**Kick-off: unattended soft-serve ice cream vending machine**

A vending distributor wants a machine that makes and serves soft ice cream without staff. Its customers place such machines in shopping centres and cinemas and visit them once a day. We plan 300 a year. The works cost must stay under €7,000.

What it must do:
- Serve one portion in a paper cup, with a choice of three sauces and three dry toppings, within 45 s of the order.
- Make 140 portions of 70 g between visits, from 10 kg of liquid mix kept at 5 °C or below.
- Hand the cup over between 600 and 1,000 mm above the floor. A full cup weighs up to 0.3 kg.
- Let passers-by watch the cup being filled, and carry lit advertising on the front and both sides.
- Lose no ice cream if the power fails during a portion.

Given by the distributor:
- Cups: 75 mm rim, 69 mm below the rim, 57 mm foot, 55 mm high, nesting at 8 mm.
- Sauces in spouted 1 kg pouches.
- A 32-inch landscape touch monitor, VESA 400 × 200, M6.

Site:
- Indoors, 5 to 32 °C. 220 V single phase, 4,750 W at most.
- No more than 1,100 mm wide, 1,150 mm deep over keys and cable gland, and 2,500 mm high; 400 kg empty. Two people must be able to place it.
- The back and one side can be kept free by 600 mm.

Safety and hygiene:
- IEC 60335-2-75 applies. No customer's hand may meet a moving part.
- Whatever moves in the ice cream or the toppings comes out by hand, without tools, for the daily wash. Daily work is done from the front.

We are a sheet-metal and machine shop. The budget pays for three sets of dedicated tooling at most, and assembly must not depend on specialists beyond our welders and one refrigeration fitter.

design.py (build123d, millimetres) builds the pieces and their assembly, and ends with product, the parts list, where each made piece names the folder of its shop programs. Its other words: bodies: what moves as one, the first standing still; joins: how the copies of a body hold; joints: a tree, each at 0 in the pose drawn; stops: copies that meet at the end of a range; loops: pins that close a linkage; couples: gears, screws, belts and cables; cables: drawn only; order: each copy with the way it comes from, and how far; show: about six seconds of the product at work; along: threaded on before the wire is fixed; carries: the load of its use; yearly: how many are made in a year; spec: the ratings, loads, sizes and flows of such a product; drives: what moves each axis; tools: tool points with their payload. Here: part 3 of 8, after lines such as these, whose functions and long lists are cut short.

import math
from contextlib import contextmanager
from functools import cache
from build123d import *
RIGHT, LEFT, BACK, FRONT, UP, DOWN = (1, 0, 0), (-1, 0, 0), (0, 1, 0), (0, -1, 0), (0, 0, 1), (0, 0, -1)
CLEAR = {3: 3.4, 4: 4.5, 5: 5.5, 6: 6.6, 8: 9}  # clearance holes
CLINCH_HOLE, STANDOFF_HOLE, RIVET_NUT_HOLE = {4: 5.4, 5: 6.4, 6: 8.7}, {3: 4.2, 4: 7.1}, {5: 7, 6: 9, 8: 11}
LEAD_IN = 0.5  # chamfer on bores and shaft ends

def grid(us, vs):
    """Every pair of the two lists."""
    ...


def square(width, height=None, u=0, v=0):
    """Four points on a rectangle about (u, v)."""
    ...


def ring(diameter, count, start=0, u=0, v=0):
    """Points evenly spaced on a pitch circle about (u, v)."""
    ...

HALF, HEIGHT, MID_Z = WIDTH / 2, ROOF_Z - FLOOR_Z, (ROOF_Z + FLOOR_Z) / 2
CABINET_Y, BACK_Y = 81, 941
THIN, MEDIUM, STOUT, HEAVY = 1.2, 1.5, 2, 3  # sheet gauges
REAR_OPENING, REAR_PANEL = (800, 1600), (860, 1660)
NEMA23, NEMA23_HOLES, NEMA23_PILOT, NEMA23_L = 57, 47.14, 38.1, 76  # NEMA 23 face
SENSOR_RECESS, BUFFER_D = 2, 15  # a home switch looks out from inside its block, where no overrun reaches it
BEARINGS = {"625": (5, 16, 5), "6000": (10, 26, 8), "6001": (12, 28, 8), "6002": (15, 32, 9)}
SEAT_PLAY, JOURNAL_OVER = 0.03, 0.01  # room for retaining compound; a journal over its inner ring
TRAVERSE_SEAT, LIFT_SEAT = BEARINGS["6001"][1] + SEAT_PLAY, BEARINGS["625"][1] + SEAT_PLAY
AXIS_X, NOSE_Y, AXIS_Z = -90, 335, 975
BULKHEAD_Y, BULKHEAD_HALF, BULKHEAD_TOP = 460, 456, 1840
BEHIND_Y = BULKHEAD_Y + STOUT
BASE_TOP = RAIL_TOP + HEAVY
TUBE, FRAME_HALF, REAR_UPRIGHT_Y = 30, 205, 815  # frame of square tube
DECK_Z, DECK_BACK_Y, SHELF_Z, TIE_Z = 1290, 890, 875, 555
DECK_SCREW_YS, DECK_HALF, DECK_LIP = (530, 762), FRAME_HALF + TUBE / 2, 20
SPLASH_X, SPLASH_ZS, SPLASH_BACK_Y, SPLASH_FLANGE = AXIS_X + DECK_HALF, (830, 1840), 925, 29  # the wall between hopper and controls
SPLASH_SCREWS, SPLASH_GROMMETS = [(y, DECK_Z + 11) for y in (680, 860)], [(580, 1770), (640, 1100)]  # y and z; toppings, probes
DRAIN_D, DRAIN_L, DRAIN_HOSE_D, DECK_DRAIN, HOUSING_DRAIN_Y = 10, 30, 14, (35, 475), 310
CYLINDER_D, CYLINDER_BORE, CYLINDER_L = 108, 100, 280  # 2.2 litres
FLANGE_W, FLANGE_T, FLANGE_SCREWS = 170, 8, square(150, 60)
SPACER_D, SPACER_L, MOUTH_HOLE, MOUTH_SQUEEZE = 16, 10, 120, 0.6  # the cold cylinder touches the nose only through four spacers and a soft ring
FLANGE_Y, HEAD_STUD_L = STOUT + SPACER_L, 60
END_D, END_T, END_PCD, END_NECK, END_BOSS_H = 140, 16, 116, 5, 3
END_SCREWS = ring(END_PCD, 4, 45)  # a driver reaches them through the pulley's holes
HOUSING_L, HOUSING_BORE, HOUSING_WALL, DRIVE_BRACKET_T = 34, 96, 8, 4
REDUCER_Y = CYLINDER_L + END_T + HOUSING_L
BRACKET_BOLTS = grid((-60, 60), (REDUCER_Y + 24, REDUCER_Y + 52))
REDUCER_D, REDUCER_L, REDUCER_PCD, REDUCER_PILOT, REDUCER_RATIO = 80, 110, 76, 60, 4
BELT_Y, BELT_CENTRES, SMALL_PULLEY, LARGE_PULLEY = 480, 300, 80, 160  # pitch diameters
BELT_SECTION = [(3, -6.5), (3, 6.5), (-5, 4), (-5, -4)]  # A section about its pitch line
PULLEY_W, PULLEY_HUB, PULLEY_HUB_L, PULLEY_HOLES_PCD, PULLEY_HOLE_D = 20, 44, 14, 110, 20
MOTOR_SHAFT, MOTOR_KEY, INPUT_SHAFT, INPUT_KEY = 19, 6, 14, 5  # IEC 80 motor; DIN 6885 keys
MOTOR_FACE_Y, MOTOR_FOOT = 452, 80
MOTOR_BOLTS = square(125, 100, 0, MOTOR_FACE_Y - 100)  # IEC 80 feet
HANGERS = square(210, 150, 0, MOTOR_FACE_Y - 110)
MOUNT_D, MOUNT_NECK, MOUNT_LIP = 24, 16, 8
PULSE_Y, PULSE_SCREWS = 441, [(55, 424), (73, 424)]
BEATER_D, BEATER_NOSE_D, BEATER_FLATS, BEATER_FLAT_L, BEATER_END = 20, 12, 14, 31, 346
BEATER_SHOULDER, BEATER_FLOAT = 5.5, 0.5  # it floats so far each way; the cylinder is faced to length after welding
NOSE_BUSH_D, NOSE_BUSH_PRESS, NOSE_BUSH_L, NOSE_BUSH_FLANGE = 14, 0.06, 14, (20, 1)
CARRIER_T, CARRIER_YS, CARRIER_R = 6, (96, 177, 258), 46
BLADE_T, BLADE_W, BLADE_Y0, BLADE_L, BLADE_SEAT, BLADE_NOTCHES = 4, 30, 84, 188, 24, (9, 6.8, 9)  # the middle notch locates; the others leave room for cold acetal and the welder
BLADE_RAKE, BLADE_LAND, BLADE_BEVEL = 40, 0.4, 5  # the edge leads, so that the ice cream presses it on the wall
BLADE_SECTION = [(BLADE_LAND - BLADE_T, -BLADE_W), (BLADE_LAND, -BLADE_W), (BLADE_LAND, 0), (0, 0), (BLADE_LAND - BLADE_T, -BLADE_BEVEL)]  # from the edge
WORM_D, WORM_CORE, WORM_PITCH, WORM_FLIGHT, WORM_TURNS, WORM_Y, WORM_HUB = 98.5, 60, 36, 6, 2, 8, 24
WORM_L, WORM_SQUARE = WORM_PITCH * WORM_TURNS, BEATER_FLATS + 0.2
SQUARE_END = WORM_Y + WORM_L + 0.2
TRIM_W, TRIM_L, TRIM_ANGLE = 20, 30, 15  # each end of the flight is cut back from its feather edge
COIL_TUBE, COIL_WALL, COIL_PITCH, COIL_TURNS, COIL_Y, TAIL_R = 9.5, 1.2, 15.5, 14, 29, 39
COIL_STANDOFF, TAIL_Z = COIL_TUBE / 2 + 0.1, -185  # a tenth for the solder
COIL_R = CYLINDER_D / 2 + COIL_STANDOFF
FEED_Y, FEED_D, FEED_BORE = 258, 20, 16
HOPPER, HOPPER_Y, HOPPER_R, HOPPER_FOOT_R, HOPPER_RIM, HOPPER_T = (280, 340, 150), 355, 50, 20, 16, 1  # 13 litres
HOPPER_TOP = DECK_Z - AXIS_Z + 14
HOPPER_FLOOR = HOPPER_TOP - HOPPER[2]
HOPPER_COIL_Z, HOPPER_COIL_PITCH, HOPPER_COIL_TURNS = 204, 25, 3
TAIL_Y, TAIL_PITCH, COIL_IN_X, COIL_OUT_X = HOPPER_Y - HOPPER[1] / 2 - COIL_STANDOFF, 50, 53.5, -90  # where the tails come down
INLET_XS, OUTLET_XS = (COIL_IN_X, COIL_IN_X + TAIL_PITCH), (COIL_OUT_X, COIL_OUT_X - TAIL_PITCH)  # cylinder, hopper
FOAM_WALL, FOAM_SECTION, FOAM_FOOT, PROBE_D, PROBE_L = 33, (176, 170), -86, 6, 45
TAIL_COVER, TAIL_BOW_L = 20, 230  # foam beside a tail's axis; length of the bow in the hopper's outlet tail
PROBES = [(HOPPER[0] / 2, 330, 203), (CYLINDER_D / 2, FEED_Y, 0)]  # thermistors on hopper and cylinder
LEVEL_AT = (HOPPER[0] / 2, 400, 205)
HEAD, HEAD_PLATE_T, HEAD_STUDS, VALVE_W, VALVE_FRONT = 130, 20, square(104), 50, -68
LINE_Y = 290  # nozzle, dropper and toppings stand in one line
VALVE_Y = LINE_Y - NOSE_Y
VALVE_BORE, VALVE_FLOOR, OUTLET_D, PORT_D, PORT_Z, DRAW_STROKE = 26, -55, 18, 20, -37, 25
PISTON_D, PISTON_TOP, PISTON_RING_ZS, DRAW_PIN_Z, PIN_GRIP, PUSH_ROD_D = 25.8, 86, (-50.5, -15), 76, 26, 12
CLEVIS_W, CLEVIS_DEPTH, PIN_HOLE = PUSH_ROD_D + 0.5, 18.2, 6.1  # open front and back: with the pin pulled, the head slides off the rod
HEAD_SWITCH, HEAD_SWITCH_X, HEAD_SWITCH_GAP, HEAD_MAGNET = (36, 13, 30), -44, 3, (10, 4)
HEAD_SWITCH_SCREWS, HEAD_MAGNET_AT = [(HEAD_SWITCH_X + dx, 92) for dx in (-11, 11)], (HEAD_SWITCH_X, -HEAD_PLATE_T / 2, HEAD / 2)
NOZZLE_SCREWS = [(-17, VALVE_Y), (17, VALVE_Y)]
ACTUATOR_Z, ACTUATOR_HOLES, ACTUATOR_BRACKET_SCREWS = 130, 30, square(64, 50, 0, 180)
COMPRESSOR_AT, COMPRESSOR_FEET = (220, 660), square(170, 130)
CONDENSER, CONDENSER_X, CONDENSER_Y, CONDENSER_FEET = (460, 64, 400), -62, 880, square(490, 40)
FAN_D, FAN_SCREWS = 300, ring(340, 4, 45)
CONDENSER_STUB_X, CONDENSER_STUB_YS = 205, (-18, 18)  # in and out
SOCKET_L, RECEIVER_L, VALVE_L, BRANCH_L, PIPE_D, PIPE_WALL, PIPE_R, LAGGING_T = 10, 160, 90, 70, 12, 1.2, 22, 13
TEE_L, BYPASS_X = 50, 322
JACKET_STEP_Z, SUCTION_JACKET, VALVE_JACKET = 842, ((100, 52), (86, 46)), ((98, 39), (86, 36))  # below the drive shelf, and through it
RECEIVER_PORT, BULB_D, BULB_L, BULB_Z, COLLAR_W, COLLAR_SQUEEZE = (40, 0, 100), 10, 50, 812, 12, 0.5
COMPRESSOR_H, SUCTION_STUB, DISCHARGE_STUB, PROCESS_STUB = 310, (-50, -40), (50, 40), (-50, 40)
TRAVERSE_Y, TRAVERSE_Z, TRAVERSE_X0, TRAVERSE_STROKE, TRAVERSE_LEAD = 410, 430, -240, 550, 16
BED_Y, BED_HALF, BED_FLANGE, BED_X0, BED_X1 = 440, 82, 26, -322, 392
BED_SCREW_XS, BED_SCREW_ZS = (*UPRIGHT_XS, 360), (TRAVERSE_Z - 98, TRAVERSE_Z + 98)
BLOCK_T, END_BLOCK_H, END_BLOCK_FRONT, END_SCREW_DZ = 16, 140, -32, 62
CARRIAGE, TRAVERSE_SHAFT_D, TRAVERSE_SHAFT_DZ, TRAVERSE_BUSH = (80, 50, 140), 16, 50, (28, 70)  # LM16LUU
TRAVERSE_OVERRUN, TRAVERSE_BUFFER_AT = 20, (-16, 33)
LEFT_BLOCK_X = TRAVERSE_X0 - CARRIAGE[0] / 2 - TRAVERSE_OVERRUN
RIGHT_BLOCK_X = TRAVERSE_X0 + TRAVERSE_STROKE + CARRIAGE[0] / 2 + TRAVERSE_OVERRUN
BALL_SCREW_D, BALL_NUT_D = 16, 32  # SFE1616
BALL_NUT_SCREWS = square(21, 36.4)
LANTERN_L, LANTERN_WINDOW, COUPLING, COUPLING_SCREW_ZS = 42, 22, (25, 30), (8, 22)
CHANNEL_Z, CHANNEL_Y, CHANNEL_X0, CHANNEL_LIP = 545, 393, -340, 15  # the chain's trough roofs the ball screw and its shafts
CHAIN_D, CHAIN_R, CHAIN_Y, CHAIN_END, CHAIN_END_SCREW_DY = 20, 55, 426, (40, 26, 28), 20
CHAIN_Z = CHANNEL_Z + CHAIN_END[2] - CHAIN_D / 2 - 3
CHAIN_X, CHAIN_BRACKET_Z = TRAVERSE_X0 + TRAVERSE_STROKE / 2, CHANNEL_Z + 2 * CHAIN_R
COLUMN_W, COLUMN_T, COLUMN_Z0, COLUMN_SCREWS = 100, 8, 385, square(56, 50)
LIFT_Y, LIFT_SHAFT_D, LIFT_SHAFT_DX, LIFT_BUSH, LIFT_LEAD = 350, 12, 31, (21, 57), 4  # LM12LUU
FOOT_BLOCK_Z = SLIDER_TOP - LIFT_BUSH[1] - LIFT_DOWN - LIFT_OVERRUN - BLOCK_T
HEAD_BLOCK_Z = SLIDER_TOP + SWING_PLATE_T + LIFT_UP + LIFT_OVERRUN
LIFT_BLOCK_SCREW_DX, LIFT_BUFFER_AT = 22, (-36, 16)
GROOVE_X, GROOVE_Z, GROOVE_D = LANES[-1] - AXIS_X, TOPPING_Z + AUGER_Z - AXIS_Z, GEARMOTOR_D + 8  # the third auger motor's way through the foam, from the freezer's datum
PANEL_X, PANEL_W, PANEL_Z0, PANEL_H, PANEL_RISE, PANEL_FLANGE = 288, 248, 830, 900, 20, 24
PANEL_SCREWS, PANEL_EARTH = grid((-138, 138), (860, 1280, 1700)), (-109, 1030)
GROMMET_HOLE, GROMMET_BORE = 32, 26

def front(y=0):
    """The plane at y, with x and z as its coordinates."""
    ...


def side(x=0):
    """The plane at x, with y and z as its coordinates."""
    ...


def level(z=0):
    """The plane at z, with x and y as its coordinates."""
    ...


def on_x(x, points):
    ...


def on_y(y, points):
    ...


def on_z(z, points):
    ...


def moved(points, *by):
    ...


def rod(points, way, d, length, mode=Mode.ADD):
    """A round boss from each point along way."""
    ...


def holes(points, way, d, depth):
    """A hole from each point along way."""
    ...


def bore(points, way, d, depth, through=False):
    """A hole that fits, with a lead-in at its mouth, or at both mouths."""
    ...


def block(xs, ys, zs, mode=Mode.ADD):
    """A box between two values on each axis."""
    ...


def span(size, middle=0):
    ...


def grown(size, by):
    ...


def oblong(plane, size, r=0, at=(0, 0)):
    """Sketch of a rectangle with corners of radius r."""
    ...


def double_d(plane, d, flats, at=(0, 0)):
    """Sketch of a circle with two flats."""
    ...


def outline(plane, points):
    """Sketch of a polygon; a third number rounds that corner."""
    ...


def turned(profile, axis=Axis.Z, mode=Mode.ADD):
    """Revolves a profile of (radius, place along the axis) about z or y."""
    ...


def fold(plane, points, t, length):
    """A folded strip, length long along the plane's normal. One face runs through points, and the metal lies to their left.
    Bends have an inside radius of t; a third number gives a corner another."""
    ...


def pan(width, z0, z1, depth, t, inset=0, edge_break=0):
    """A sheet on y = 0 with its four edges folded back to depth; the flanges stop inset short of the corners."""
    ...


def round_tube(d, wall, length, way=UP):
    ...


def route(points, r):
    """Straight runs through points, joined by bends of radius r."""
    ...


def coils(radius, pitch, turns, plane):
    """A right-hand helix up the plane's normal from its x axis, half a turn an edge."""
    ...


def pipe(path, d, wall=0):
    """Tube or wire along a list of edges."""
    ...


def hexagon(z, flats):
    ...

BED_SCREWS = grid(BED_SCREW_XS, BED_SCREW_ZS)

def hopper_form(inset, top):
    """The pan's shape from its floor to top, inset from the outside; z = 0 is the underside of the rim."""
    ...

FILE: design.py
def make_hopper_lid():
    width, length = grown(HOPPER[:2], HOPPER_RIM + 1 + THIN)
    with BuildPart() as part:
        pan(width, *span(length), 12, THIN)
        holes([(0, 0, 0)], BACK, CLEAR[5], THIN)
    return part.part


def make_lid_knob():
    with BuildPart() as part:
        turned([(0, 0), (8, 0), (8, 12), (18, 18), (18, 26, 5), (0, 28)])
        holes([(0, 0, 0)], UP, 5, 12)
    return part.part


def make_deck():  # a basin round the hopper, with its corners welded shut and a drain to the drip tray
    y0, y1, inset = BEHIND_Y + 0.5 - NOSE_Y, DECK_BACK_Y - NOSE_Y, 2 * THIN
    with BuildPart() as part:
        fold(front(y1 - inset), [(-DECK_HALF, DECK_LIP), (-DECK_HALF, -THIN), (DECK_HALF, -THIN), (DECK_HALF, DECK_LIP)], THIN, y1 - y0 - 2 * inset)
        fold(side(inset - DECK_HALF), [(y0, DECK_LIP), (y0, -THIN), (y1, -THIN), (y1, DECK_LIP)], THIN, 2 * (DECK_HALF - inset))
        extrude(oblong(level(), grown(HOPPER[:2], 0.1), HOPPER_R + 0.1, (0, HOPPER_Y)), -THIN, mode=Mode.SUBTRACT)
        holes(on_z(0, grid(span(2 * FRAME_HALF), [y - NOSE_Y for y in DECK_SCREW_YS])), DOWN, CLEAR[6], THIN)
        holes(on_z(0, moved([DECK_DRAIN], -AXIS_X, -NOSE_Y)), DOWN, DRAIN_D + 0.1, THIN)
        holes(on_x(DECK_HALF, moved(SPLASH_SCREWS, -NOSE_Y, -DECK_Z)), LEFT, CLINCH_HOLE[4], THIN)
    return part.part


def make_drain_stub():
    with BuildPart() as part:
        round_tube(DRAIN_D, 1, DRAIN_L, DOWN)
    return part.part


def make_splash_wall():
    """Its wet face is x = 0, and its front flange lies on y = 0, under the screws of the electrical plate."""
    (z0, z1), y = SPLASH_ZS, BEHIND_Y + STOUT
    with BuildPart() as part:
        fold(level(z0), [(SPLASH_FLANGE, SPLASH_BACK_Y - y), (0, SPLASH_BACK_Y - y), (0, 0), (SPLASH_FLANGE, 0)], THIN, z1 - z0)
        holes(on_y(0, moved(PANEL_SCREWS[:3], PANEL_X - SPLASH_X, 0)), BACK, CLEAR[6], THIN)
        holes(on_x(0, moved(SPLASH_SCREWS, -y, 0)), RIGHT, CLEAR[6], THIN)
        holes(on_x(0, moved(SPLASH_GROMMETS, -y, 0)), RIGHT, GROMMET_HOLE, THIN)
    return part.part


def evaporator_path():
    """The inlet tail, the turns round the cylinder, and the outlet tail, which reaches down to the suction branch."""
    turns = coils(COIL_R, COIL_PITCH, COIL_TURNS, Plane((0, COIL_Y, 0), x_dir=DOWN, z_dir=BACK))
    first, last = turns[0] @ 0, turns[-1] @ 1
    inlet = route([(COIL_IN_X, TAIL_Y, TAIL_Z), (COIL_IN_X, TAIL_Y, -COIL_R), first + Vector(COIL_IN_X, 0, 0), first], TAIL_R)
    outlet = route([last, last + Vector(-38, 0, 0), (COIL_OUT_X, TAIL_Y, -COIL_R), (COIL_OUT_X, TAIL_Y, TAIL_Z + SOCKET_L - VALVE_L)], TAIL_R)
    return inlet, turns, outlet


def make_evaporator_coil():
    inlet, turns, outlet = evaporator_path()
    with BuildPart() as part:
        pipe(inlet, COIL_TUBE, COIL_WALL)
        sweep(part.faces().filter_by(Plane.YZ)[0], Wire(turns), is_frenet=True)
        pipe(outlet, COIL_TUBE, COIL_WALL)
    return part.part


def hopper_coil_path():
    """From the inlet tail, which stands in the hot gas tee, three rising turns round the hopper's wall, and down to the outlet tail.
    That tail bows inward past the third auger motor, so that it keeps its full cover of foam and doesn't sweat."""
    corners = square(*grown(HOPPER[:2], COIL_STANDOFF), 0, HOPPER_Y)
    turns = [(*corners[(0, 1, 3, 2)[k % 4]], HOPPER_COIL_Z + HOPPER_COIL_PITCH * (k + 1) / 4) for k in range(4 * HOPPER_COIL_TURNS)]
    (x_in, x_out), top = (INLET_XS[1], OUTLET_XS[1]), turns[-1][2] + HOPPER_COIL_PITCH / 4
    bow_x, (bow_foot, bow_top) = GROOVE_X + GROOVE_D / 2 + TAIL_COVER, span(TAIL_BOW_L, GROOVE_Z)
    outlet = on_y(TAIL_Y, [(x_out, top), (x_out, bow_top), (bow_x, GROOVE_Z), (x_out, bow_foot), (x_out, TAIL_Z)])
    return route([(x_in, TAIL_Y, TAIL_Z + TEE_L - SOCKET_L), (x_in, TAIL_Y, HOPPER_COIL_Z), *turns, *outlet], HOPPER_R + COIL_STANDOFF)


def make_hopper_coil():
    with BuildPart() as part:
        pipe(hopper_coil_path(), COIL_TUBE, COIL_WALL)
    return part.part


def make_foam():  # its hollows round the coils are drawn as plain rings
    (inlet, _, outlet), round_hopper, room = evaporator_path(), hopper_coil_path(), COIL_TUBE + 2
    with BuildPart() as channels:
        for tail in (inlet, outlet, round_hopper[:2], round_hopper[-8:]):
            pipe(tail, room)
    with BuildPart() as part:
        extrude(oblong(front(STOUT), FOAM_SECTION, 20), STOUT - CYLINDER_L - END_T)
        block((OUTLET_XS[1] - TAIL_COVER, INLET_XS[1] + TAIL_COVER), (HOPPER_Y - HOPPER[1] / 2 - FOAM_WALL, 250), (FOAM_FOOT, HOPPER_FLOOR))
        block(span(70), (250, CYLINDER_L + END_T), (0, HOPPER_FLOOR))
        block(span(2 * FRAME_HALF - TUBE - 20), span(HOPPER[1] + 2 * FOAM_WALL, HOPPER_Y), (HOPPER_FLOOR - 35, DECK_Z - THIN - AXIS_Z))
        holes([(0, 0, 0)], BACK, CYLINDER_D, CYLINDER_L)
        holes([(0, CYLINDER_L, 0)], BACK, END_D, END_T)
        extrude(oblong(front(FLANGE_Y), (FLANGE_W, HEAD), 8), -FLANGE_T, mode=Mode.SUBTRACT)
        for points, d in ((FLANGE_SCREWS, SPACER_D), (HEAD_STUDS, CLEAR[8])):
            holes(on_y(0, points), BACK, d, FLANGE_Y)
        holes([(0, COIL_Y - 6, 0)], BACK, 2 * COIL_R + COIL_TUBE + 4, COIL_PITCH * COIL_TURNS + 12)
        holes([(0, FEED_Y, 0)], UP, FEED_D, HOPPER_FLOOR + 1)
        add(Pos(0, HOPPER_Y, HOPPER_TOP) * hopper_form(0, 0), mode=Mode.SUBTRACT)
        extrude(oblong(level(HOPPER_COIL_Z - 8), grown(HOPPER[:2], room), HOPPER_R + room, (0, HOPPER_Y)), HOPPER_COIL_PITCH * HOPPER_COIL_TURNS + 22, mode=Mode.SUBTRACT)
        holes(moved(PROBES, -2, 0, 0), RIGHT, PROBE_D, 100)
        holes([LEVEL_AT], RIGHT, 12, PROBE_L)
        holes([(GROOVE_X, 0, GROOVE_Z)], BACK, GROOVE_D, CYLINDER_L)  # left by a strip on the mould's wall; it runs out at both ends, for the auger motor's way in and its lead
        add(channels.part, mode=Mode.SUBTRACT)
    return part.part


def make_probe(d, length):
    with BuildPart() as part:
        rod([(0, 0, 0)], UP, d, length)
    return part.part


# ---- Beater and its drive
def beater_blank():
    """The shaft as it leaves the lathe."""
    r, nose = BEATER_D / 2, BEATER_NOSE_D / 2
    with BuildPart() as part:
        turned([(0, -9), (nose - 1, -9), (nose, -8), (nose, BEATER_SHOULDER), (r, BEATER_SHOULDER), (r, BEATER_END - 1), (r - 1, BEATER_END), (0, BEATER_END)], Axis.Y)
    return part.part


def make_beater_shaft():  # two flats drive it, and its square drives the worm
    with BuildPart() as part:
        add(beater_blank())
        for hand in (-1, 1):
            flat, under_worm = (hand * BEATER_FLATS / 2, hand * BEATER_D), (0, SQUARE_END)
            block(flat, (BEATER_END - BEATER_FLAT_L, BEATER_END), span(BEATER_D), Mode.SUBTRACT)
            block(flat, under_worm, span(BEATER_D), Mode.SUBTRACT)
            block(span(BEATER_D), under_worm, flat, Mode.SUBTRACT)
    return part.part


def make_beater_bush():
    inside, outside, (flange, t) = BEATER_NOSE_D / 2 + 0.05, (NOSE_BUSH_D + NOSE_BUSH_PRESS) / 2, NOSE_BUSH_FLANGE
    with BuildPart() as part:
        turned([(inside, -NOSE_BUSH_L), (outside, -NOSE_BUSH_L), (outside, 0), (flange / 2, 0), (flange / 2, t), (inside, t)], Axis.Y)
    return part.part


BEATER_TURNS = [Rot(0, turn, 0) for turn in (0, 120, 240)]
BLADE_EDGES = [turn * Pos(0, 0, CYLINDER_BORE / 2 - 0.05) * Rot(0, BLADE_RAKE, 0) for turn in BEATER_TURNS]


def make_blade_carrier():  # each notch opens toward the wall, and the blade hinges on its floor
    face, back = BLADE_LAND + 0.15, BLADE_LAND - BLADE_T - 0.15
    with BuildPart() as part:
        with BuildSketch(front()):
            Circle(17)
            with PolarLocations(CARRIER_R / 2, 3, 112):
                Rectangle(CARRIER_R + 2, 26)
            Circle(CARRIER_R, mode=Mode.INTERSECT)
        extrude(amount=-CARRIER_T)
        holes([(0, 0, 0)], BACK, BEATER_D + 0.2, CARRIER_T)
        for edge in BLADE_EDGES:
            extrude(edge * outline(front(), [(back, -BLADE_SEAT), (face, -BLADE_SEAT), (face, 0), (back - 2, 0)]), CARRIER_T, dir=BACK, mode=Mode.SUBTRACT)
    return part.part


def worm_blank():
    """The worm before its helix is cut. Its hub runs against the head's bush."""
    with BuildPart() as part:
        rod([(0, 0, 0)], UP, WORM_D, WORM_L)
        rod([(0, 0, 0)], DOWN, WORM_HUB, WORM_Y - BEATER_SHOULDER)
    return part.part


WORM_TRIMS = [end * Rot(0, 0, -TRIM_ANGLE) * Pos((WORM_CORE + TRIM_W) / 2 + 0.2, 0, 0) for end in (Pos(), Pos(0, 0, WORM_L) * Rot(180, 0, 0))]


def make_beater_worm():  # a full flight on a closed core presses the ice cream to the port; it slips off the shaft for washing
    core, beyond, width = WORM_CORE / 2, WORM_D / 2 + 1, WORM_PITCH - WORM_FLIGHT
    channel = sweep(outline(Plane.XZ, [(core, 0), (beyond, 0), (beyond, width), (core, width)]), Helix(WORM_PITCH, WORM_PITCH, core), is_frenet=True)
    with BuildPart() as part:
        add(worm_blank())
        for k in range(-2, WORM_TURNS + 1):
            add(Pos(0, 0, WORM_FLIGHT / 2 + k * WORM_PITCH) * channel, mode=Mode.SUBTRACT)
        with BuildSketch(*map(Plane, WORM_TRIMS)):
            SlotCenterPoint((0, -TRIM_L / 2), (0, 0), TRIM_W)
        extrude(amount=WORM_FLIGHT, mode=Mode.SUBTRACT)
        extrude(oblong(level(), (WORM_SQUARE, WORM_SQUARE)), WORM_L, both=True, mode=Mode.SUBTRACT)
    return part.part


def make_scraper_blade():
    with BuildPart() as part:
        extrude(outline(front(BLADE_Y0), BLADE_SECTION), -BLADE_L)
        for y, width in zip(CARRIER_YS, BLADE_NOTCHES):
            block(span(2 * BLADE_T), span(width, y + CARRIER_T / 2), (-BLADE_W, -BLADE_SEAT), Mode.SUBTRACT)
    return part.part


def make_drive_housing():  # centres the reducer on the cylinder, keeps its warmth from the mix, and catches what passes the seal
    outside, inside, pilot, wall = END_D / 2, HOUSING_BORE / 2, (REDUCER_PILOT + 0.03) / 2, HOUSING_L - HOUSING_WALL
    with BuildPart() as part:
        turned([(inside + LEAD_IN, 0), (outside, 0), (outside, HOUSING_L), (pilot + LEAD_IN, HOUSING_L), (pilot, HOUSING_L - LEAD_IN), (pilot, wall), (inside, wall), (inside, LEAD_IN)], Axis.Y)
        holes(on_y(0, END_SCREWS), BACK, CLEAR[6], HOUSING_L)
        holes(on_y(wall, ring(REDUCER_PCD, 4, 45)), BACK, CLEAR[6], HOUSING_WALL)
        holes([(0, HOUSING_DRAIN_Y - CYLINDER_L - END_T, -outside)], UP, DRAIN_D + 0.1, outside)
    return part.part


def make_drive_bracket():
    foot = SHELF_Z - AXIS_Z
    with BuildPart() as part:
        fold(side(-80), [(0, 75), (0, foot), (66, foot)], DRIVE_BRACKET_T, 160)
        for points, d in (([(0, 0)], HOUSING_BORE), (END_SCREWS, 7.5)):
            holes(on_y(0, points), BACK, d, DRIVE_BRACKET_T)
        holes(on_z(foot, moved(BRACKET_BOLTS, 0, -REDUCER_Y)), UP, 7.5, DRIVE_BRACKET_T)
    return part.part


def make_reducer():
    with BuildPart() as part:
        turned([(0, -3), (REDUCER_PILOT / 2, -3), (REDUCER_PILOT / 2, 0), (45, 0), (45, 16), (REDUCER_D / 2, 18), (REDUCER_D / 2, REDUCER_L - 20), (24, REDUCER_L), (0, REDUCER_L)], Axis.Y)
        holes([(0, -3, 0)], BACK, 35.1, 58)
        holes([(0, 44, 0)], BACK, 50.1, 11)
        holes([(0, REDUCER_L, 0)], FRONT, INPUT_SHAFT + 0.1, 56)
        holes(on_y(0, ring(REDUCER_PCD, 4, 45)), BACK, 6, 14)
    return part.part


def make_reducer_output():  # with the disc of its planet carrier
    with BuildPart() as part:
        rod([(0, -11, 0)], BACK, 35, 65.5)
        rod([(0, 44.5, 0)], BACK, 50, 10)
        extrude(double_d(front(-11), BEATER_D + 0.2, BEATER_FLATS + 0.2), REDUCER_Y - 11 - BEATER_END - BEATER_FLOAT, mode=Mode.SUBTRACT)
    return part.part


def make_keyed_shaft(d, key, inside, outside):
    """Along y, with its key on top."""
    with BuildPart() as part:
        rod([(0, -inside, 0)], BACK, d, inside + outside)
        block(span(key), (outside - 34, outside - 2), (0, d / 2 + key * 0.4))
    return part.part


def keyway_depth(shaft, key):
    """From the axis."""
    return shaft / 2 + key * 0.4 + 0.3


def pulley(pitch_d, shaft, key):
    """A V-belt pulley on y = 0, with its hub toward the front, a keyway and a set screw on the key."""
    r, half = pitch_d / 2, PULLEY_W / 2
    (top, _), (_, wide), (foot, narrow), _ = BELT_SECTION
    floor, flank = r + foot - 3, narrow - 3 * (wide - narrow) / (top - foot)
    back = -half - PULLEY_HUB_L
    turned([(shaft / 2 + LEAD_IN, back), (PULLEY_HUB / 2 - 1, back), (PULLEY_HUB / 2, back + 1), (PULLEY_HUB / 2, -half), (r + top, -half), (r + top, -wide), (floor, -flank), (floor, flank),
            (r + top, wide), (r + top, half), (shaft / 2, half), (shaft / 2, back + LEAD_IN)], Axis.Y)
    block(span(key), (back, half), (0, keyway_depth(shaft, key)), Mode.SUBTRACT)
    holes([(0, -half - PULLEY_HUB_L / 2, PULLEY_HUB / 2)], DOWN, 6, PULLEY_HUB / 2)


def make_motor_pulley():
    with BuildPart() as part:
        pulley(SMALL_PULLEY, MOTOR_SHAFT, MOTOR_KEY)
    return part.part


def make_reducer_pulley():
    with BuildPart() as part:
        pulley(LARGE_PULLEY, INPUT_SHAFT, INPUT_KEY)
        holes(on_y(-PULLEY_W / 2, ring(PULLEY_HOLES_PCD, 4, 45)), BACK, PULLEY_HOLE_D, PULLEY_W)
    return part.part


def make_belt():
    large, small = LARGE_PULLEY / 2, SMALL_PULLEY / 2
    lean = math.asin((large - small) / BELT_CENTRES)
    touch = lambda r, z, hand: Vector(hand * r * math.cos(lean), 0, z - r * math.sin(lean))
    a, b, c, d = touch(large, 0, 1), touch(large, 0, -1), touch(small, -BELT_CENTRES, -1), touch(small, -BELT_CENTRES, 1)
    path = [Edge.make_three_point_arc(a, (0, 0, large), b), Edge.make_line(b, c), Edge.make_three_point_arc(c, (0, 0, -BELT_CENTRES - small), d), Edge.make_line(d, a)]
    with BuildPart() as part:
        sweep(outline(Plane(a, x_dir=a.normalized(), z_dir=path[0] % 0), BELT_SECTION), Wire(path))
    return part.part


def make_beater_motor():
    """IEC 80 frame, feet up, shaft toward +y."""
    with BuildPart() as part:
        turned([(0, 0), (40, 0), (68, -14), (68, -180), (77, -180), (77, -225), (62, -235), (0, -235)], Axis.Y)
        with Locations(*[Rot(0, a, 0) * Pos(0, -97, -71) for a in range(-105, 106, 15)]):
            Box(3, 160, 12)
        for hand in (-1, 1):
            block((hand * 30, hand * 78), (-165, -35), (MOTOR_FOOT - 10, MOTOR_FOOT))
            block((hand * 25, hand * 45), (-165, -35), (45, MOTOR_FOOT))
        block((60, 112), (-130, -50), (-45, 35))
        holes([(0, 0, 0)], FRONT, MOTOR_SHAFT + 0.1, 205)
        holes(on_z(MOTOR_FOOT, moved(MOTOR_BOLTS, 0, -MOTOR_FACE_Y)), DOWN, 10, 10)
    return part.part


def make_motor_plate():
    y0, y1 = HANGERS[0][1] - 24, HANGERS[1][1] + 24
    with BuildPart() as part:
        fold(side(-128), [(y0, 24), (y0, 0), (y1, 0), (y1, 24)], HEAVY, 256)
        holes(on_z(0, MOTOR_BOLTS), UP, CLEAR[8], HEAVY)
        holes(on_z(0, HANGERS), UP, MOUNT_NECK, HEAVY)
    return part.part


def make_rubber_mount():
    """One half of a mount, on z = 0; its neck fills half of the plate."""
    with BuildPart() as part:
        turned([(4.1, -HEAVY / 2), (MOUNT_NECK / 2, -HEAVY / 2), (MOUNT_NECK / 2, 0), (MOUNT_D / 2, 0), (MOUNT_D / 2, MOUNT_LIP), (4.1, MOUNT_LIP)])
    return part.part


def make_pulse_bracket():
    foot = SHELF_Z - AXIS_Z
    with BuildPart() as part:
        fold(side(47), [(PULSE_Y - 28, foot), (PULSE_Y + STOUT, foot), (PULSE_Y + STOUT, 14)], STOUT, 34)
        holes(on_z(foot, PULSE_SCREWS), UP, CLEAR[5], STOUT)
        holes([(PULLEY_HOLES_PCD / 2, PULSE_Y, 0)], BACK, 8.4, STOUT)
    return part.part


# ---- Dispensing head
HEAD_RING, HEAD_GROOVE, HEAD_SPIGOT = (101, 3), (4, 2.4), (CYLINDER_BORE - 0.6, 4)  # seals on the cylinder's mouth
PISTON_RING = (21.2, 2.65)


def make_head():
    inner, outer, half = HEAD_RING[0] / 2, HEAD_RING[0] / 2 + HEAD_GROOVE[0], HEAD / 2
    with BuildPart() as part:
        extrude(oblong(front(), (HEAD, HEAD), 13), HEAD_PLATE_T)
        block(span(VALVE_W), (VALVE_FRONT, 0), (-half, half))
        rod([(0, 0, 0)], BACK, *HEAD_SPIGOT)
        turned([(inner, 0), (outer, 0), (outer, -HEAD_GROOVE[1]), (inner, -HEAD_GROOVE[1])], Axis.Y, Mode.SUBTRACT)
        holes(on_y(0, HEAD_STUDS), FRONT, CLEAR[8], HEAD_PLATE_T)
        bore([(0, HEAD_SPIGOT[1], 0)], FRONT, NOSE_BUSH_D, NOSE_BUSH_L + 1)
        holes([(0, 4, PORT_Z)], FRONT, PORT_D, 4 - VALVE_Y)
        bore([(0, VALVE_Y, half)], DOWN, VALVE_BORE, half - VALVE_FLOOR)
        holes([(0, VALVE_Y, -half)], UP, OUTLET_D, half + VALVE_FLOOR)
        holes(on_z(-half, NOZZLE_SCREWS), UP, 3, 9)
        holes([HEAD_MAGNET_AT], DOWN, HEAD_MAGNET[0] + 0.1, HEAD_MAGNET[1])
    return part.part


def make_head_switch():  # it looks down at the magnet in the head
    width, depth, height = HEAD_SWITCH
    with BuildPart() as part:
        extrude(oblong(front(), (width, height), 3, (HEAD_SWITCH_X, (HEAD + height) / 2 + HEAD_SWITCH_GAP)), depth)
        holes(on_y(0, HEAD_SWITCH_SCREWS), FRONT, CLEAR[4], depth)
    return part.part


def make_star_nozzle():
    with BuildPart() as part:
        extrude(oblong(level(), (46, 28), 8), -THIN)
        extrude(outline(level(), [p for pair in zip(ring(OUTLET_D, 6), ring(9, 6, 30)) for p in pair]), -THIN, mode=Mode.SUBTRACT)
        holes(on_z(0, moved(NOZZLE_SCREWS, 0, -VALVE_Y)), DOWN, CLEAR[3], THIN)
    return part.part


def make_draw_piston():
    r, root, foot = PISTON_D / 2, PISTON_RING[0] / 2 + 0.2, VALVE_FLOOR + 0.5
    grooves = [p for z in PISTON_RING_ZS for p in ((r, z - 1.8), (root, z - 1.8), (root, z + 1.8), (r, z + 1.8))]
    with BuildPart() as part:
        turned([(0, foot), (r - LEAD_IN, foot), (r, foot + LEAD_IN), *grooves, (r, PISTON_TOP - 1), (r - 1, PISTON_TOP), (0, PISTON_TOP)])
        block(span(CLEVIS_W), span(PISTON_D), (PISTON_TOP - CLEVIS_DEPTH, PISTON_TOP), Mode.SUBTRACT)
        holes([(-r, 0, DRAW_PIN_Z)], RIGHT, PIN_HOLE, PISTON_D)
    return part.part


def make_pull_pin():  # its sprung ball sinks to pass piston and rod, and rises behind them
    with BuildPart() as part:
        turned([(0, 16), (6, 16), (6, 10), (4, 8), (4, 0), (3, 0), (3, -PIN_GRIP - 5), (2, -PIN_GRIP - 6), (0, -PIN_GRIP - 6)])
        with Locations((2, 0, -PIN_GRIP - 1)):
            Sphere(1.5)
    return part.part


def make_hand_nut():
    with BuildPart() as part:
        rod([(0, 0, 0)], UP, 18, 26)
        rod(on_z(16, ring(22, 4, 45)), UP, 13, 10)
        holes([(0, 0, 0)], UP, 8, 23)
    return part.part


def make_actuator_bracket():
    with BuildPart() as part:
        fold(side(-44), [(VALVE_Y - 24, ACTUATOR_Z - HEAVY), (0, ACTUATOR_Z - HEAVY), (0, 217)], HEAVY, 88)
        holes(on_y(0, ACTUATOR_BRACKET_SCREWS), FRONT, CLEAR[6], HEAVY)
        holes([(0, VALVE_Y, ACTUATOR_Z)], DOWN, 16, HEAVY)
        holes(on_z(ACTUATOR_Z, square(ACTUATOR_HOLES, v=VALVE_Y)), DOWN, CLEAR[4], HEAVY)
    return part.part


def make_draw_actuator():
    with BuildPart() as part:
        extrude(oblong(level(), (42, 42), 6), 70)
        rod([(0, 0, 70)], UP, 36, 62)
        holes([(0, 0, 0)], UP, PUSH_ROD_D + 0.1, 40 + DRAW_STROKE)
        holes(on_z(0, square(ACTUATOR_HOLES)), UP, 4, 10)
    return part.part


def make_push_rod():
    with BuildPart() as part:
        rod([(0, 0, -8)], UP, PUSH_ROD_D, ACTUATOR_Z - DRAW_PIN_Z + 48)
        holes([(-PUSH_ROD_D / 2, 0, 0)], RIGHT, PIN_HOLE, PUSH_ROD_D)
    return part.part


# ---- Refrigeration
# Compressor > condenser > receiver > liquid branch > a solenoid expansion valve for each coil > suction branch > compressor.
# The cylinder evaporates at -25 C. A regulator holds the hopper's coil at -4 C, so that the mix stays at +2 to +4 C and doesn't freeze.
# While the hopper calls alone, a bypass valve feeds hot gas into its coil, so that the suction stays at 1 bar and the compressor keeps its flow.
STUB_Z = BASE_TOP + CONDENSER[2] + SOCKET_L
CONDENSER_IN, CONDENSER_OUT = [(CONDENSER_X + CONDENSER_STUB_X, CONDENSER_Y + y) for y in CONDENSER_STUB_YS]
SUCTION_AT, DISCHARGE_AT = moved([SUCTION_STUB, DISCHARGE_STUB], *COMPRESSOR_AT)
TAILS_IN, TAILS_OUT = [[(AXIS_X + x, NOSE_Y + TAIL_Y) for x in xs] for xs in (INLET_XS, OUTLET_XS)]
LIQUID_BRANCH, SUCTION_BRANCH = [(AXIS_X + sum(xs) / 2, NOSE_Y + TAIL_Y) for xs in (INLET_XS, OUTLET_XS)]
VALVE_Z = AXIS_Z + TAIL_Z + SOCKET_L - VALVE_L
BRANCH_Z, STUB_TOP = VALVE_Z + SOCKET_L - BRANCH_L, BASE_TOP + COMPRESSOR_H - SOCKET_L
LIQUID_ZS, SUCTION_Z = (774, 610), 540
TEE_ZS = (VALVE_Z + VALVE_L - SOCKET_L + TEE_L / 2, STUB_TOP + TEE_L / 2)  # on the hopper's expansion valve, and on the compressor
TEE_FLOOR = TEE_L / 2 - SOCKET_L
BYPASS_PIPE = [(TAILS_IN[1][0] + TEE_FLOOR + VALVE_L - SOCKET_L, TAILS_IN[1][1], TEE_ZS[0]), (BYPASS_X, TAILS_IN[1][1], TEE_ZS[0]), *[(BYPASS_X, DISCHARGE_AT[1], z) for z in TEE_ZS],
               (DISCHARGE_AT[0] + TEE_FLOOR, DISCHARGE_AT[1], TEE_ZS[1])]
DISCHARGE_PIPE = [(*DISCHARGE_AT, STUB_TOP + TEE_L - SOCKET_L), (*DISCHARGE_AT, 610), (*CONDENSER_IN, 610), (*CONDENSER_IN, STUB_Z)]
LIQUID_PIPE = [(*CONDENSER_OUT, STUB_Z + RECEIVER_L - SOCKET_L), (*CONDENSER_OUT, LIQUID_ZS[0]), *[(CONDENSER_OUT[0], LIQUID_BRANCH[1], z) for z in LIQUID_ZS],
               (*LIQUID_BRANCH, LIQUID_ZS[1]), (*LIQUID_BRANCH, BRANCH_Z + SOCKET_L)]
SUCTION_PIPE = [(*SUCTION_AT, STUB_TOP), (*SUCTION_AT, SUCTION_Z), (SUCTION_AT[0], SUCTION_BRANCH[1], SUCTION_Z), (*SUCTION_BRANCH, SUCTION_Z), (*SUCTION_BRANCH, BRANCH_Z + SOCKET_L)]


def pipe_path(points):
    """The pipe's centre line, from its first end."""
    return route([Vector(p) - Vector(points[0]) for p in points], PIPE_R)


def make_discharge_pipe():
    with BuildPart() as part:
        pipe(pipe_path(DISCHARGE_PIPE), PIPE_D, PIPE_WALL)
    return part.part


def make_liquid_pipe():
    with BuildPart() as part:
        pipe(pipe_path(LIQUID_PIPE), PIPE_D, PIPE_WALL)
    return part.part


def make_suction_pipe():
    with BuildPart() as part:
        pipe(pipe_path(SUCTION_PIPE), PIPE_D, PIPE_WALL)
    return part.part


def make_bypass_pipe():
    with BuildPart() as part:
        pipe(pipe_path(BYPASS_PIPE), COIL_TUBE, COIL_WALL)
    return part.part


def make_lagging(points):  # keeps a cold pipe from sweating; it stops short of the joints
    path = route([Vector(p) - Vector(points[0]) for p in moved(points[:1], 0, 0, 13) + points[1:-1] + moved(points[-1:], 0, 0, -13)], PIPE_R)
    with BuildPart() as part:
        pipe(path, PIPE_D + 2 * LAGGING_T - 0.2, LAGGING_T - 0.2)
    return part.part

def make_compressor():
    with BuildPart() as part:
        turned([(0, 16), (95, 16, 40), (95, 150), (99, 150), (99, 162), (95, 162), (95, COMPRESSOR_H - 22, 60), (0, COMPRESSOR_H - 22)])
        extrude(oblong(level(18), (200, 160), 15), 3)
        rod(on_z(0, COMPRESSOR_FEET), UP, 28, 24)
        block((80, 125), span(70), (90, 170))
        rod(on_z(200, [SUCTION_STUB, DISCHARGE_STUB, PROCESS_STUB]), UP, COIL_TUBE, COMPRESSOR_H - 200)
        holes(on_z(COMPRESSOR_H, [SUCTION_STUB, DISCHARGE_STUB, PROCESS_STUB]), DOWN, 8, 20)
        holes(on_z(0, COMPRESSOR_FEET), UP, 7, 24)
    return part.part


def make_condenser():
    width, depth, height = CONDENSER
    stubs = [(CONDENSER_STUB_X, y) for y in CONDENSER_STUB_YS]
    with BuildPart() as part:
        block(span(width), span(depth), (0, height))
        block(span(width + 56), span(depth), (0, 2))
        holes([(0, -depth / 2, height / 2)], BACK, FAN_D + 6, 16)
        with Locations((0, depth / 2, height / 2)), GridLocations(14, 1, 31, 1):
            Box(8, 20, height - 30, mode=Mode.SUBTRACT)
        rod(on_z(height, stubs), UP, COIL_TUBE, 2 * SOCKET_L)
        holes(on_z(height, stubs), UP, 8, 2 * SOCKET_L)
        holes(on_z(0, CONDENSER_FEET), UP, 7.5, 2)
        holes(on_y(-depth / 2, moved(FAN_SCREWS, 0, height / 2)), BACK, 5, 12)
    return part.part


def make_fan_motor():
    """With its wall ring and struts, in front of y = 0."""
    with BuildPart() as part:
        turned([(FAN_D / 2 + 3, 0), (FAN_D / 2 + 30, 0), (FAN_D / 2 + 30, -2), (FAN_D / 2 + 5, -2), (FAN_D / 2 + 5, -66), (FAN_D / 2 + 3, -66)], Axis.Y)
        with Locations(Pos(0, -63, 0), Pos(0, -63, 0) * Rot(0, 90, 0)):
            Box(FAN_D + 8, 6, 8)
        for r in range(52, 150, 10):
            turned([(r, -66), (r + 2, -66), (r + 2, -64), (r, -64)], Axis.Y)
        rod([(0, -48, 0)], FRONT, 92, 56)
        holes([(0, -48, 0)], FRONT, 12.1, 40)
        holes(on_y(0, FAN_SCREWS), FRONT, CLEAR[5], 2)
    return part.part


def make_fan_impeller():  # blows through the condenser and out of the cabinet
    with BuildPart() as part:
        rod([(0, -6, 0)], FRONT, 90, 41)
        rod([(0, -47, 0)], FRONT, 12, 38)
        with Locations(*[Pos(0, -27, 0) * Rot(0, 72 * k, 0) * Pos(0, 0, 89) * Rot(0, 0, -28) for k in range(5)]):
            Box(70, 1.5, 110)
    return part.part


def make_condenser_collar():  # seals the condenser to the outlet grille, and below the rear opening to the back wall
    size, depth = (CONDENSER[0], CONDENSER[2]), BACK_Y + COLLAR_SQUEEZE - CONDENSER_Y - CONDENSER[1] / 2
    sill = MID_Z - REAR_OPENING[1] / 2 - BASE_TOP - CONDENSER[2] / 2
    with BuildPart() as part:
        extrude(oblong(front(), size), -depth)
        extrude(oblong(front(), grown(size, -COLLAR_W)), -depth, mode=Mode.SUBTRACT)
        block(span(size[0]), (depth - THIN, depth), (-size[1] / 2, sill), Mode.SUBTRACT)
    return part.part


SOCKET_R, STUB_R, PASSAGE_R = COIL_TUBE / 2 + 0.05, COIL_TUBE / 2, 4  # 3/8 inch solder ends


def make_receiver():
    with BuildPart() as part:
        turned([(SOCKET_R, 0), (6, 0), (6, 16), (20, 28), (20, RECEIVER_L - 30), (STUB_R, RECEIVER_L - 18), (STUB_R, RECEIVER_L), (PASSAGE_R, RECEIVER_L), (PASSAGE_R, SOCKET_L), (SOCKET_R, SOCKET_L)])
        rod([RECEIVER_PORT], LEFT, COIL_TUBE, RECEIVER_PORT[0] - 10)
        holes([RECEIVER_PORT], LEFT, 6, RECEIVER_PORT[0])
    return part.part


def make_service_valve():
    with BuildPart() as part:
        turned([(SOCKET_R, 0), (6, 0), (6, 22), (0, 22), (0, SOCKET_L), (SOCKET_R, SOCKET_L)])
        extrude(hexagon(22, 14), 12)
    return part.part


def make_branch():
    """A stub below, and two sockets above."""
    sockets = [(x, 0, BRANCH_L) for x in span(TAIL_PITCH)]
    with BuildPart() as part:
        rod([(0, 0, 0)], UP, COIL_TUBE, 36)
        rod([(-TAIL_PITCH / 2 - 8, 0, 36)], RIGHT, 16, TAIL_PITCH + 16)
        rod(sockets, DOWN, 12, BRANCH_L - 36)
        holes(sockets, DOWN, 2 * SOCKET_R, SOCKET_L)
        holes(sockets, DOWN, 2 * PASSAGE_R, BRANCH_L - 36)
        holes([(0, 0, 0)], UP, 2 * PASSAGE_R, 36)
        holes([(-TAIL_PITCH / 2 - 6, 0, 36)], RIGHT, 12, TAIL_PITCH + 12)
    return part.part


def make_tee():
    """About its middle: a stub below, a socket above, and a socket toward x."""
    with BuildPart() as part:
        rod([(0, 0, 0)], DOWN, COIL_TUBE, TEE_L / 2)
        rod([(0, 0, -7)], UP, 13, TEE_L / 2 + 7)
        rod([(0, 0, 0)], RIGHT, 12, TEE_L / 2)
        holes([(0, 0, -TEE_L / 2)], UP, 2 * PASSAGE_R, TEE_L)
        holes([(0, 0, 0)], RIGHT, 2 * PASSAGE_R - 1, TEE_L / 2)
        for way in (UP, RIGHT):
            holes([Vector(way) * TEE_FLOOR], way, 2 * SOCKET_R, SOCKET_L)
    return part.part


def valve_body():
    """A stub below, and a socket above."""
    turned([(PASSAGE_R, 0), (STUB_R, 0), (STUB_R, 18), (12, 24), (12, VALVE_L - 24), (6, VALVE_L - 20), (6, VALVE_L), (SOCKET_R, VALVE_L), (SOCKET_R, VALVE_L - SOCKET_L), (PASSAGE_R, VALVE_L - SOCKET_L)])


def make_solenoid_valve():
    """An expansion or bypass valve. Its solenoid stands toward -y, its diaphragm head toward +y."""
    with BuildPart() as part:
        valve_body()
        rod([(0, -8, VALVE_L / 2)], FRONT, 30, 34)
        rod([(0, 8, VALVE_L / 2)], BACK, 14, 12)
        rod([(0, 20, VALVE_L / 2)], BACK, 34, 8)
    return part.part


def make_pressure_regulator():
    with BuildPart() as part:
        valve_body()
        rod([(0, 8, VALVE_L / 2)], BACK, 24, 50)
    return part.part


def make_bulb():
    """Strapped to a tail that runs along z."""
    with BuildPart() as part:
        rod([(0, STUB_R + BULB_D / 2, 0)], UP, BULB_D, BULB_L)
        extrude(oblong(level(BULB_L / 2 - 6), (BULB_D + 2, COIL_TUBE + BULB_D + 2), BULB_D / 2, (0, BULB_D / 2)), 12)
        holes([(0, 0, 0)], UP, COIL_TUBE + 0.02, BULB_L)
    return part.part


def jacket(sizes, z0, neck_y):
    """Foam tape round a pair of tails, from z0 up to the poured foam. Its turns are drawn as one body."""
    body, neck = sizes
    extrude(oblong(level(z0), body, body[1] / 2 - 1), JACKET_STEP_Z - z0)
    extrude(oblong(level(JACKET_STEP_Z), neck, 17, (0, neck_y)), AXIS_Z + FOAM_FOOT - JACKET_STEP_Z)
    holes([(x, 0, VALVE_Z) for x in span(TAIL_PITCH)], UP, COIL_TUBE + 0.2, AXIS_Z - VALVE_Z)


def make_suction_jacket():  # over both bulbs, the regulator and the suction branch
    regulator = (-TAIL_PITCH / 2, 0, VALVE_Z + VALVE_L / 2)
    with BuildPart() as part:
        rod([regulator], BACK, 42, 61)
        jacket(SUCTION_JACKET, BRANCH_Z - 3, BULB_D / 2)
        holes([regulator], BACK, 24.2, 58.2)
        holes([(-TAIL_PITCH / 2, 0, VALVE_Z)], UP, 24.4, VALVE_L + 0.2)
        holes([(0, 0, BRANCH_Z - 3)], UP, PIPE_D + 0.2, 36)
        block(span(TAIL_PITCH + 17), span(17), (BRANCH_Z + 27, BRANCH_Z + BRANCH_L + 0.2), Mode.SUBTRACT)
        for x in span(TAIL_PITCH):
            extrude(oblong(level(BULB_Z), (BULB_D + 2.4, COIL_TUBE + BULB_D + 2.4), BULB_D / 2, (x, BULB_D / 2)), BULB_L, mode=Mode.SUBTRACT)
            block(span(2.4, x), (STUB_R + BULB_D / 2 - 1.2, SUCTION_JACKET[0][1]), (BULB_Z - 26, BULB_Z), Mode.SUBTRACT)  # the capillary's way
    return part.part


def make_valve_jacket():  # over both expansion valves and the tee; solenoids and heads stay outside
    middles = [(x, 0, VALVE_Z + VALVE_L / 2) for x in span(TAIL_PITCH)]
    with BuildPart() as part:
        jacket(VALVE_JACKET, VALVE_Z + 18, 0)
        holes(moved(middles, 0, 0, -VALVE_L / 2), UP, 24.4, VALVE_L + 0.2)
        holes(moved(middles, 0, -8, 0), FRONT, 30.2, 30)
        holes(middles, BACK, 14.2, 30)
        holes([(TAIL_PITCH / 2, 0, TEE_ZS[0] - TEE_L / 2)], UP, 13.2, TEE_L + 0.2)
        holes([(TAIL_PITCH / 2, 0, TEE_ZS[0])], RIGHT, 12.2, TEE_L)
    return part.part


# ---- Traverse, about the ball screw's axis
TRAVERSE_SHAFTS = [(0, -TRAVERSE_SHAFT_DZ), (0, TRAVERSE_SHAFT_DZ)]
SCREW_SPAN = RIGHT_BLOCK_X - LEFT_BLOCK_X
END_BLOCK_SCREWS = grid((LEFT_BLOCK_X - BLOCK_T / 2, RIGHT_BLOCK_X + BLOCK_T / 2), span(2 * END_SCREW_DZ))
TRAVERSE_SENSOR_AT = (TRAVERSE_BUFFER_AT[0], -TRAVERSE_BUFFER_AT[1])


def make_traverse_bed():
    foot, end = BULKHEAD_Y - BED_Y - HEAVY, BED_HALF + BED_FLANGE
    with BuildPart() as part:
        fold(side(BED_X0), [(foot, end), (foot, BED_HALF), (0, BED_HALF), (0, -BED_HALF), (foot, -BED_HALF), (foot, -end)], HEAVY, BED_X1 - BED_X0)
        holes(on_y(0, END_BLOCK_SCREWS), BACK, 7, HEAVY)
        holes(on_y(foot, moved(BED_SCREWS, 0, -TRAVERSE_Z)), BACK, CLEAR[6], HEAVY)
    return part.part


CHAIN_END_SCREWS = [(0, y) for y in span(2 * CHAIN_END_SCREW_DY)]


def make_chain_trough():
    """Its floor's top is z = 0, and its flange lies on the bed's."""
    back = BULKHEAD_Y - HEAVY
    with BuildPart() as part:
        fold(side(CHANNEL_X0), [(back - THIN, BED_SCREW_ZS[1] - 8 - CHANNEL_Z), (back - THIN, -THIN), (CHANNEL_Y, -THIN), (CHANNEL_Y, CHANNEL_LIP)][::-1], THIN, BED_X1 - CHANNEL_X0)
        holes([(x, back, BED_SCREW_ZS[1] - CHANNEL_Z) for x in BED_SCREW_XS], FRONT, CLEAR[6], THIN)
        holes(on_z(0, moved(CHAIN_END_SCREWS, CHAIN_X, CHAIN_Y)), DOWN, CLINCH_HOLE[4], THIN)
    return part.part


def make_chain_end():
    """It stands on z = 0, and the leads pass along x."""
    length, width, height = CHAIN_END
    with BuildPart() as part:
        block(span(length), span(width), (0, height))
        block(span(length / 2), span(2 * CHAIN_END_SCREW_DY + 10), (0, HEAVY))
        block(span(length), span(CHAIN_D + 1), span(CHAIN_D + 1, CHAIN_Z - CHANNEL_Z), Mode.SUBTRACT)
        holes(on_z(0, CHAIN_END_SCREWS), UP, CLEAR[4], HEAVY)
    return part.part


def end_block(way):
    """Its inner face is x = 0, and it reaches out along way."""
    back, middle = BED_Y - TRAVERSE_Y, way[0] * BLOCK_T / 2
    block(span(BLOCK_T, middle), (END_BLOCK_FRONT, back), span(END_BLOCK_H))
    bore(on_x(0, TRAVERSE_SHAFTS), way, TRAVERSE_SHAFT_D, BLOCK_T, True)
    bore([(0, 0, 0)], way, TRAVERSE_SEAT, BEARINGS["6001"][2])
    holes([(0, 0, 0)], way, 24, BLOCK_T)
    holes(on_x(0, [TRAVERSE_BUFFER_AT]), way, 4, BLOCK_T)
    holes([(middle, back, z) for z in span(2 * END_SCREW_DZ)], FRONT, 6, 14)
    for end in (UP, DOWN):
        holes([(middle, 0, end[2] * TRAVERSE_SHAFT_DZ)], end, 5, END_BLOCK_H / 2 - TRAVERSE_SHAFT_DZ)


def make_motor_end_block():
    with BuildPart() as part:
        end_block(LEFT)
        holes(on_x(0, square(NEMA23_HOLES)), LEFT, 5, BLOCK_T)
    return part.part


def make_home_end_block():
    with BuildPart() as part:
        end_block(RIGHT)
        holes(on_x(0, [TRAVERSE_SENSOR_AT]), RIGHT, 8, BLOCK_T)
    return part.part


def make_motor_lantern():
    with BuildPart() as part:
        extrude(oblong(level(), (NEMA23, NEMA23), 3), LANTERN_L)
        bore([(0, 0, LANTERN_L)], DOWN, NEMA23_PILOT + 0.1, LANTERN_L, True)
        holes(on_z(0, square(NEMA23_HOLES)), UP, CLEAR[5], LANTERN_L)
        holes([(-NEMA23 / 2, 0, LANTERN_L / 2)], RIGHT, LANTERN_WINDOW, NEMA23 / 2)
    return part.part


def make_coupling():
    with BuildPart() as part:
        rod([(0, 0, 0)], UP, *COUPLING)
        holes([(0, 0, 0)], UP, 10, COUPLING[1] / 2 - 0.5)
        holes([(0, 0, COUPLING[1])], DOWN, 8, COUPLING[1] / 2 + 0.5)
        holes([(0, 0, z) for z in COUPLING_SCREW_ZS], LEFT, 4, COUPLING[0] / 2)
    return part.part


def make_ball_screw():
    """Along z from the motor end's shoulder; its thread is drawn plain."""
    r, journal = BALL_SCREW_D / 2, BEARINGS["6001"][0] / 2
    with BuildPart() as part:
        turned([(0, -36), (5, -36), (5, -20), (journal, -20), (journal, 0), (r, 0), (r, SCREW_SPAN), (journal, SCREW_SPAN), (journal, SCREW_SPAN + 10), (0, SCREW_SPAN + 10)])
    return part.part


def make_ball_nut():
    with BuildPart() as part:
        extrude(oblong(level(), (34, 50), 8), -10)
        rod([(0, 0, 0)], UP, BALL_NUT_D - 0.05, 38)
        holes([(0, 0, -10)], UP, BALL_SCREW_D + 0.1, 48)
        holes(on_z(0, BALL_NUT_SCREWS), DOWN, CLEAR[4], 10)
    return part.part


def make_linear_shaft(d, length):
    with BuildPart() as part:
        rod([(0, 0, 0)], UP, d, length)
        chamfer(part.edges().filter_by(GeomType.CIRCLE), 1)
    return part.part


def make_linear_bushing(inside, outside, length):  # a slip fit, held by retaining compound
    with BuildPart() as part:
        rod([(0, 0, 0)], UP, outside - SEAT_PLAY, length)
        holes([(0, 0, 0)], UP, inside + 0.02, length)
    return part.part


def make_buffer(length):
    with BuildPart() as part:
        turned([(0, -10), (2, -10), (2, 0), (BUFFER_D / 2, 0), (BUFFER_D / 2, length, 2), (0, length)])
    return part.part


def make_carriage():
    length, depth, height = CARRIAGE
    with BuildPart() as part:
        Box(length, depth, height)
        bore(on_x(-length / 2, TRAVERSE_SHAFTS), RIGHT, TRAVERSE_BUSH[0], length, True)
        bore([(-length / 2, 0, 0)], RIGHT, BALL_NUT_D, length, True)
        holes(on_x(-length / 2, BALL_NUT_SCREWS), RIGHT, 4, 12)
        holes(on_y(-depth / 2, COLUMN_SCREWS), BACK, 6, 11)
    return part.part


# ---- Lift and swing
LIFT_SHAFTS = [(-LIFT_SHAFT_DX, 0), (LIFT_SHAFT_DX, 0)]
LIFT_BLOCK_SCREWS = grid(span(2 * LIFT_BLOCK_SCREW_DX), (FOOT_BLOCK_Z + BLOCK_T / 2, HEAD_BLOCK_Z + BLOCK_T / 2))
LIFT_SENSOR_AT = (-LIFT_BUFFER_AT[0], LIFT_BUFFER_AT[1])
LIFT_DY = LIFT_Y - LINE_Y
COLUMN_L = HEAD_BLOCK_Z + BLOCK_T - COLUMN_Z0
CHAIN_BRACKET_SCREWS, COLUMN_CLIP_AT = [(x, CHAIN_BRACKET_Z + 45) for x in (-20, 34)], (77, CHAIN_BRACKET_Z + 50)
SLIDER_W = COLUMN_W - 8
LOOP_CLIP_D, SLIDER_CLIP_AT = 7, (SLIDER_W / 2, -16, -35)  # the slider's three leads hang in a loop between two clips that grip them
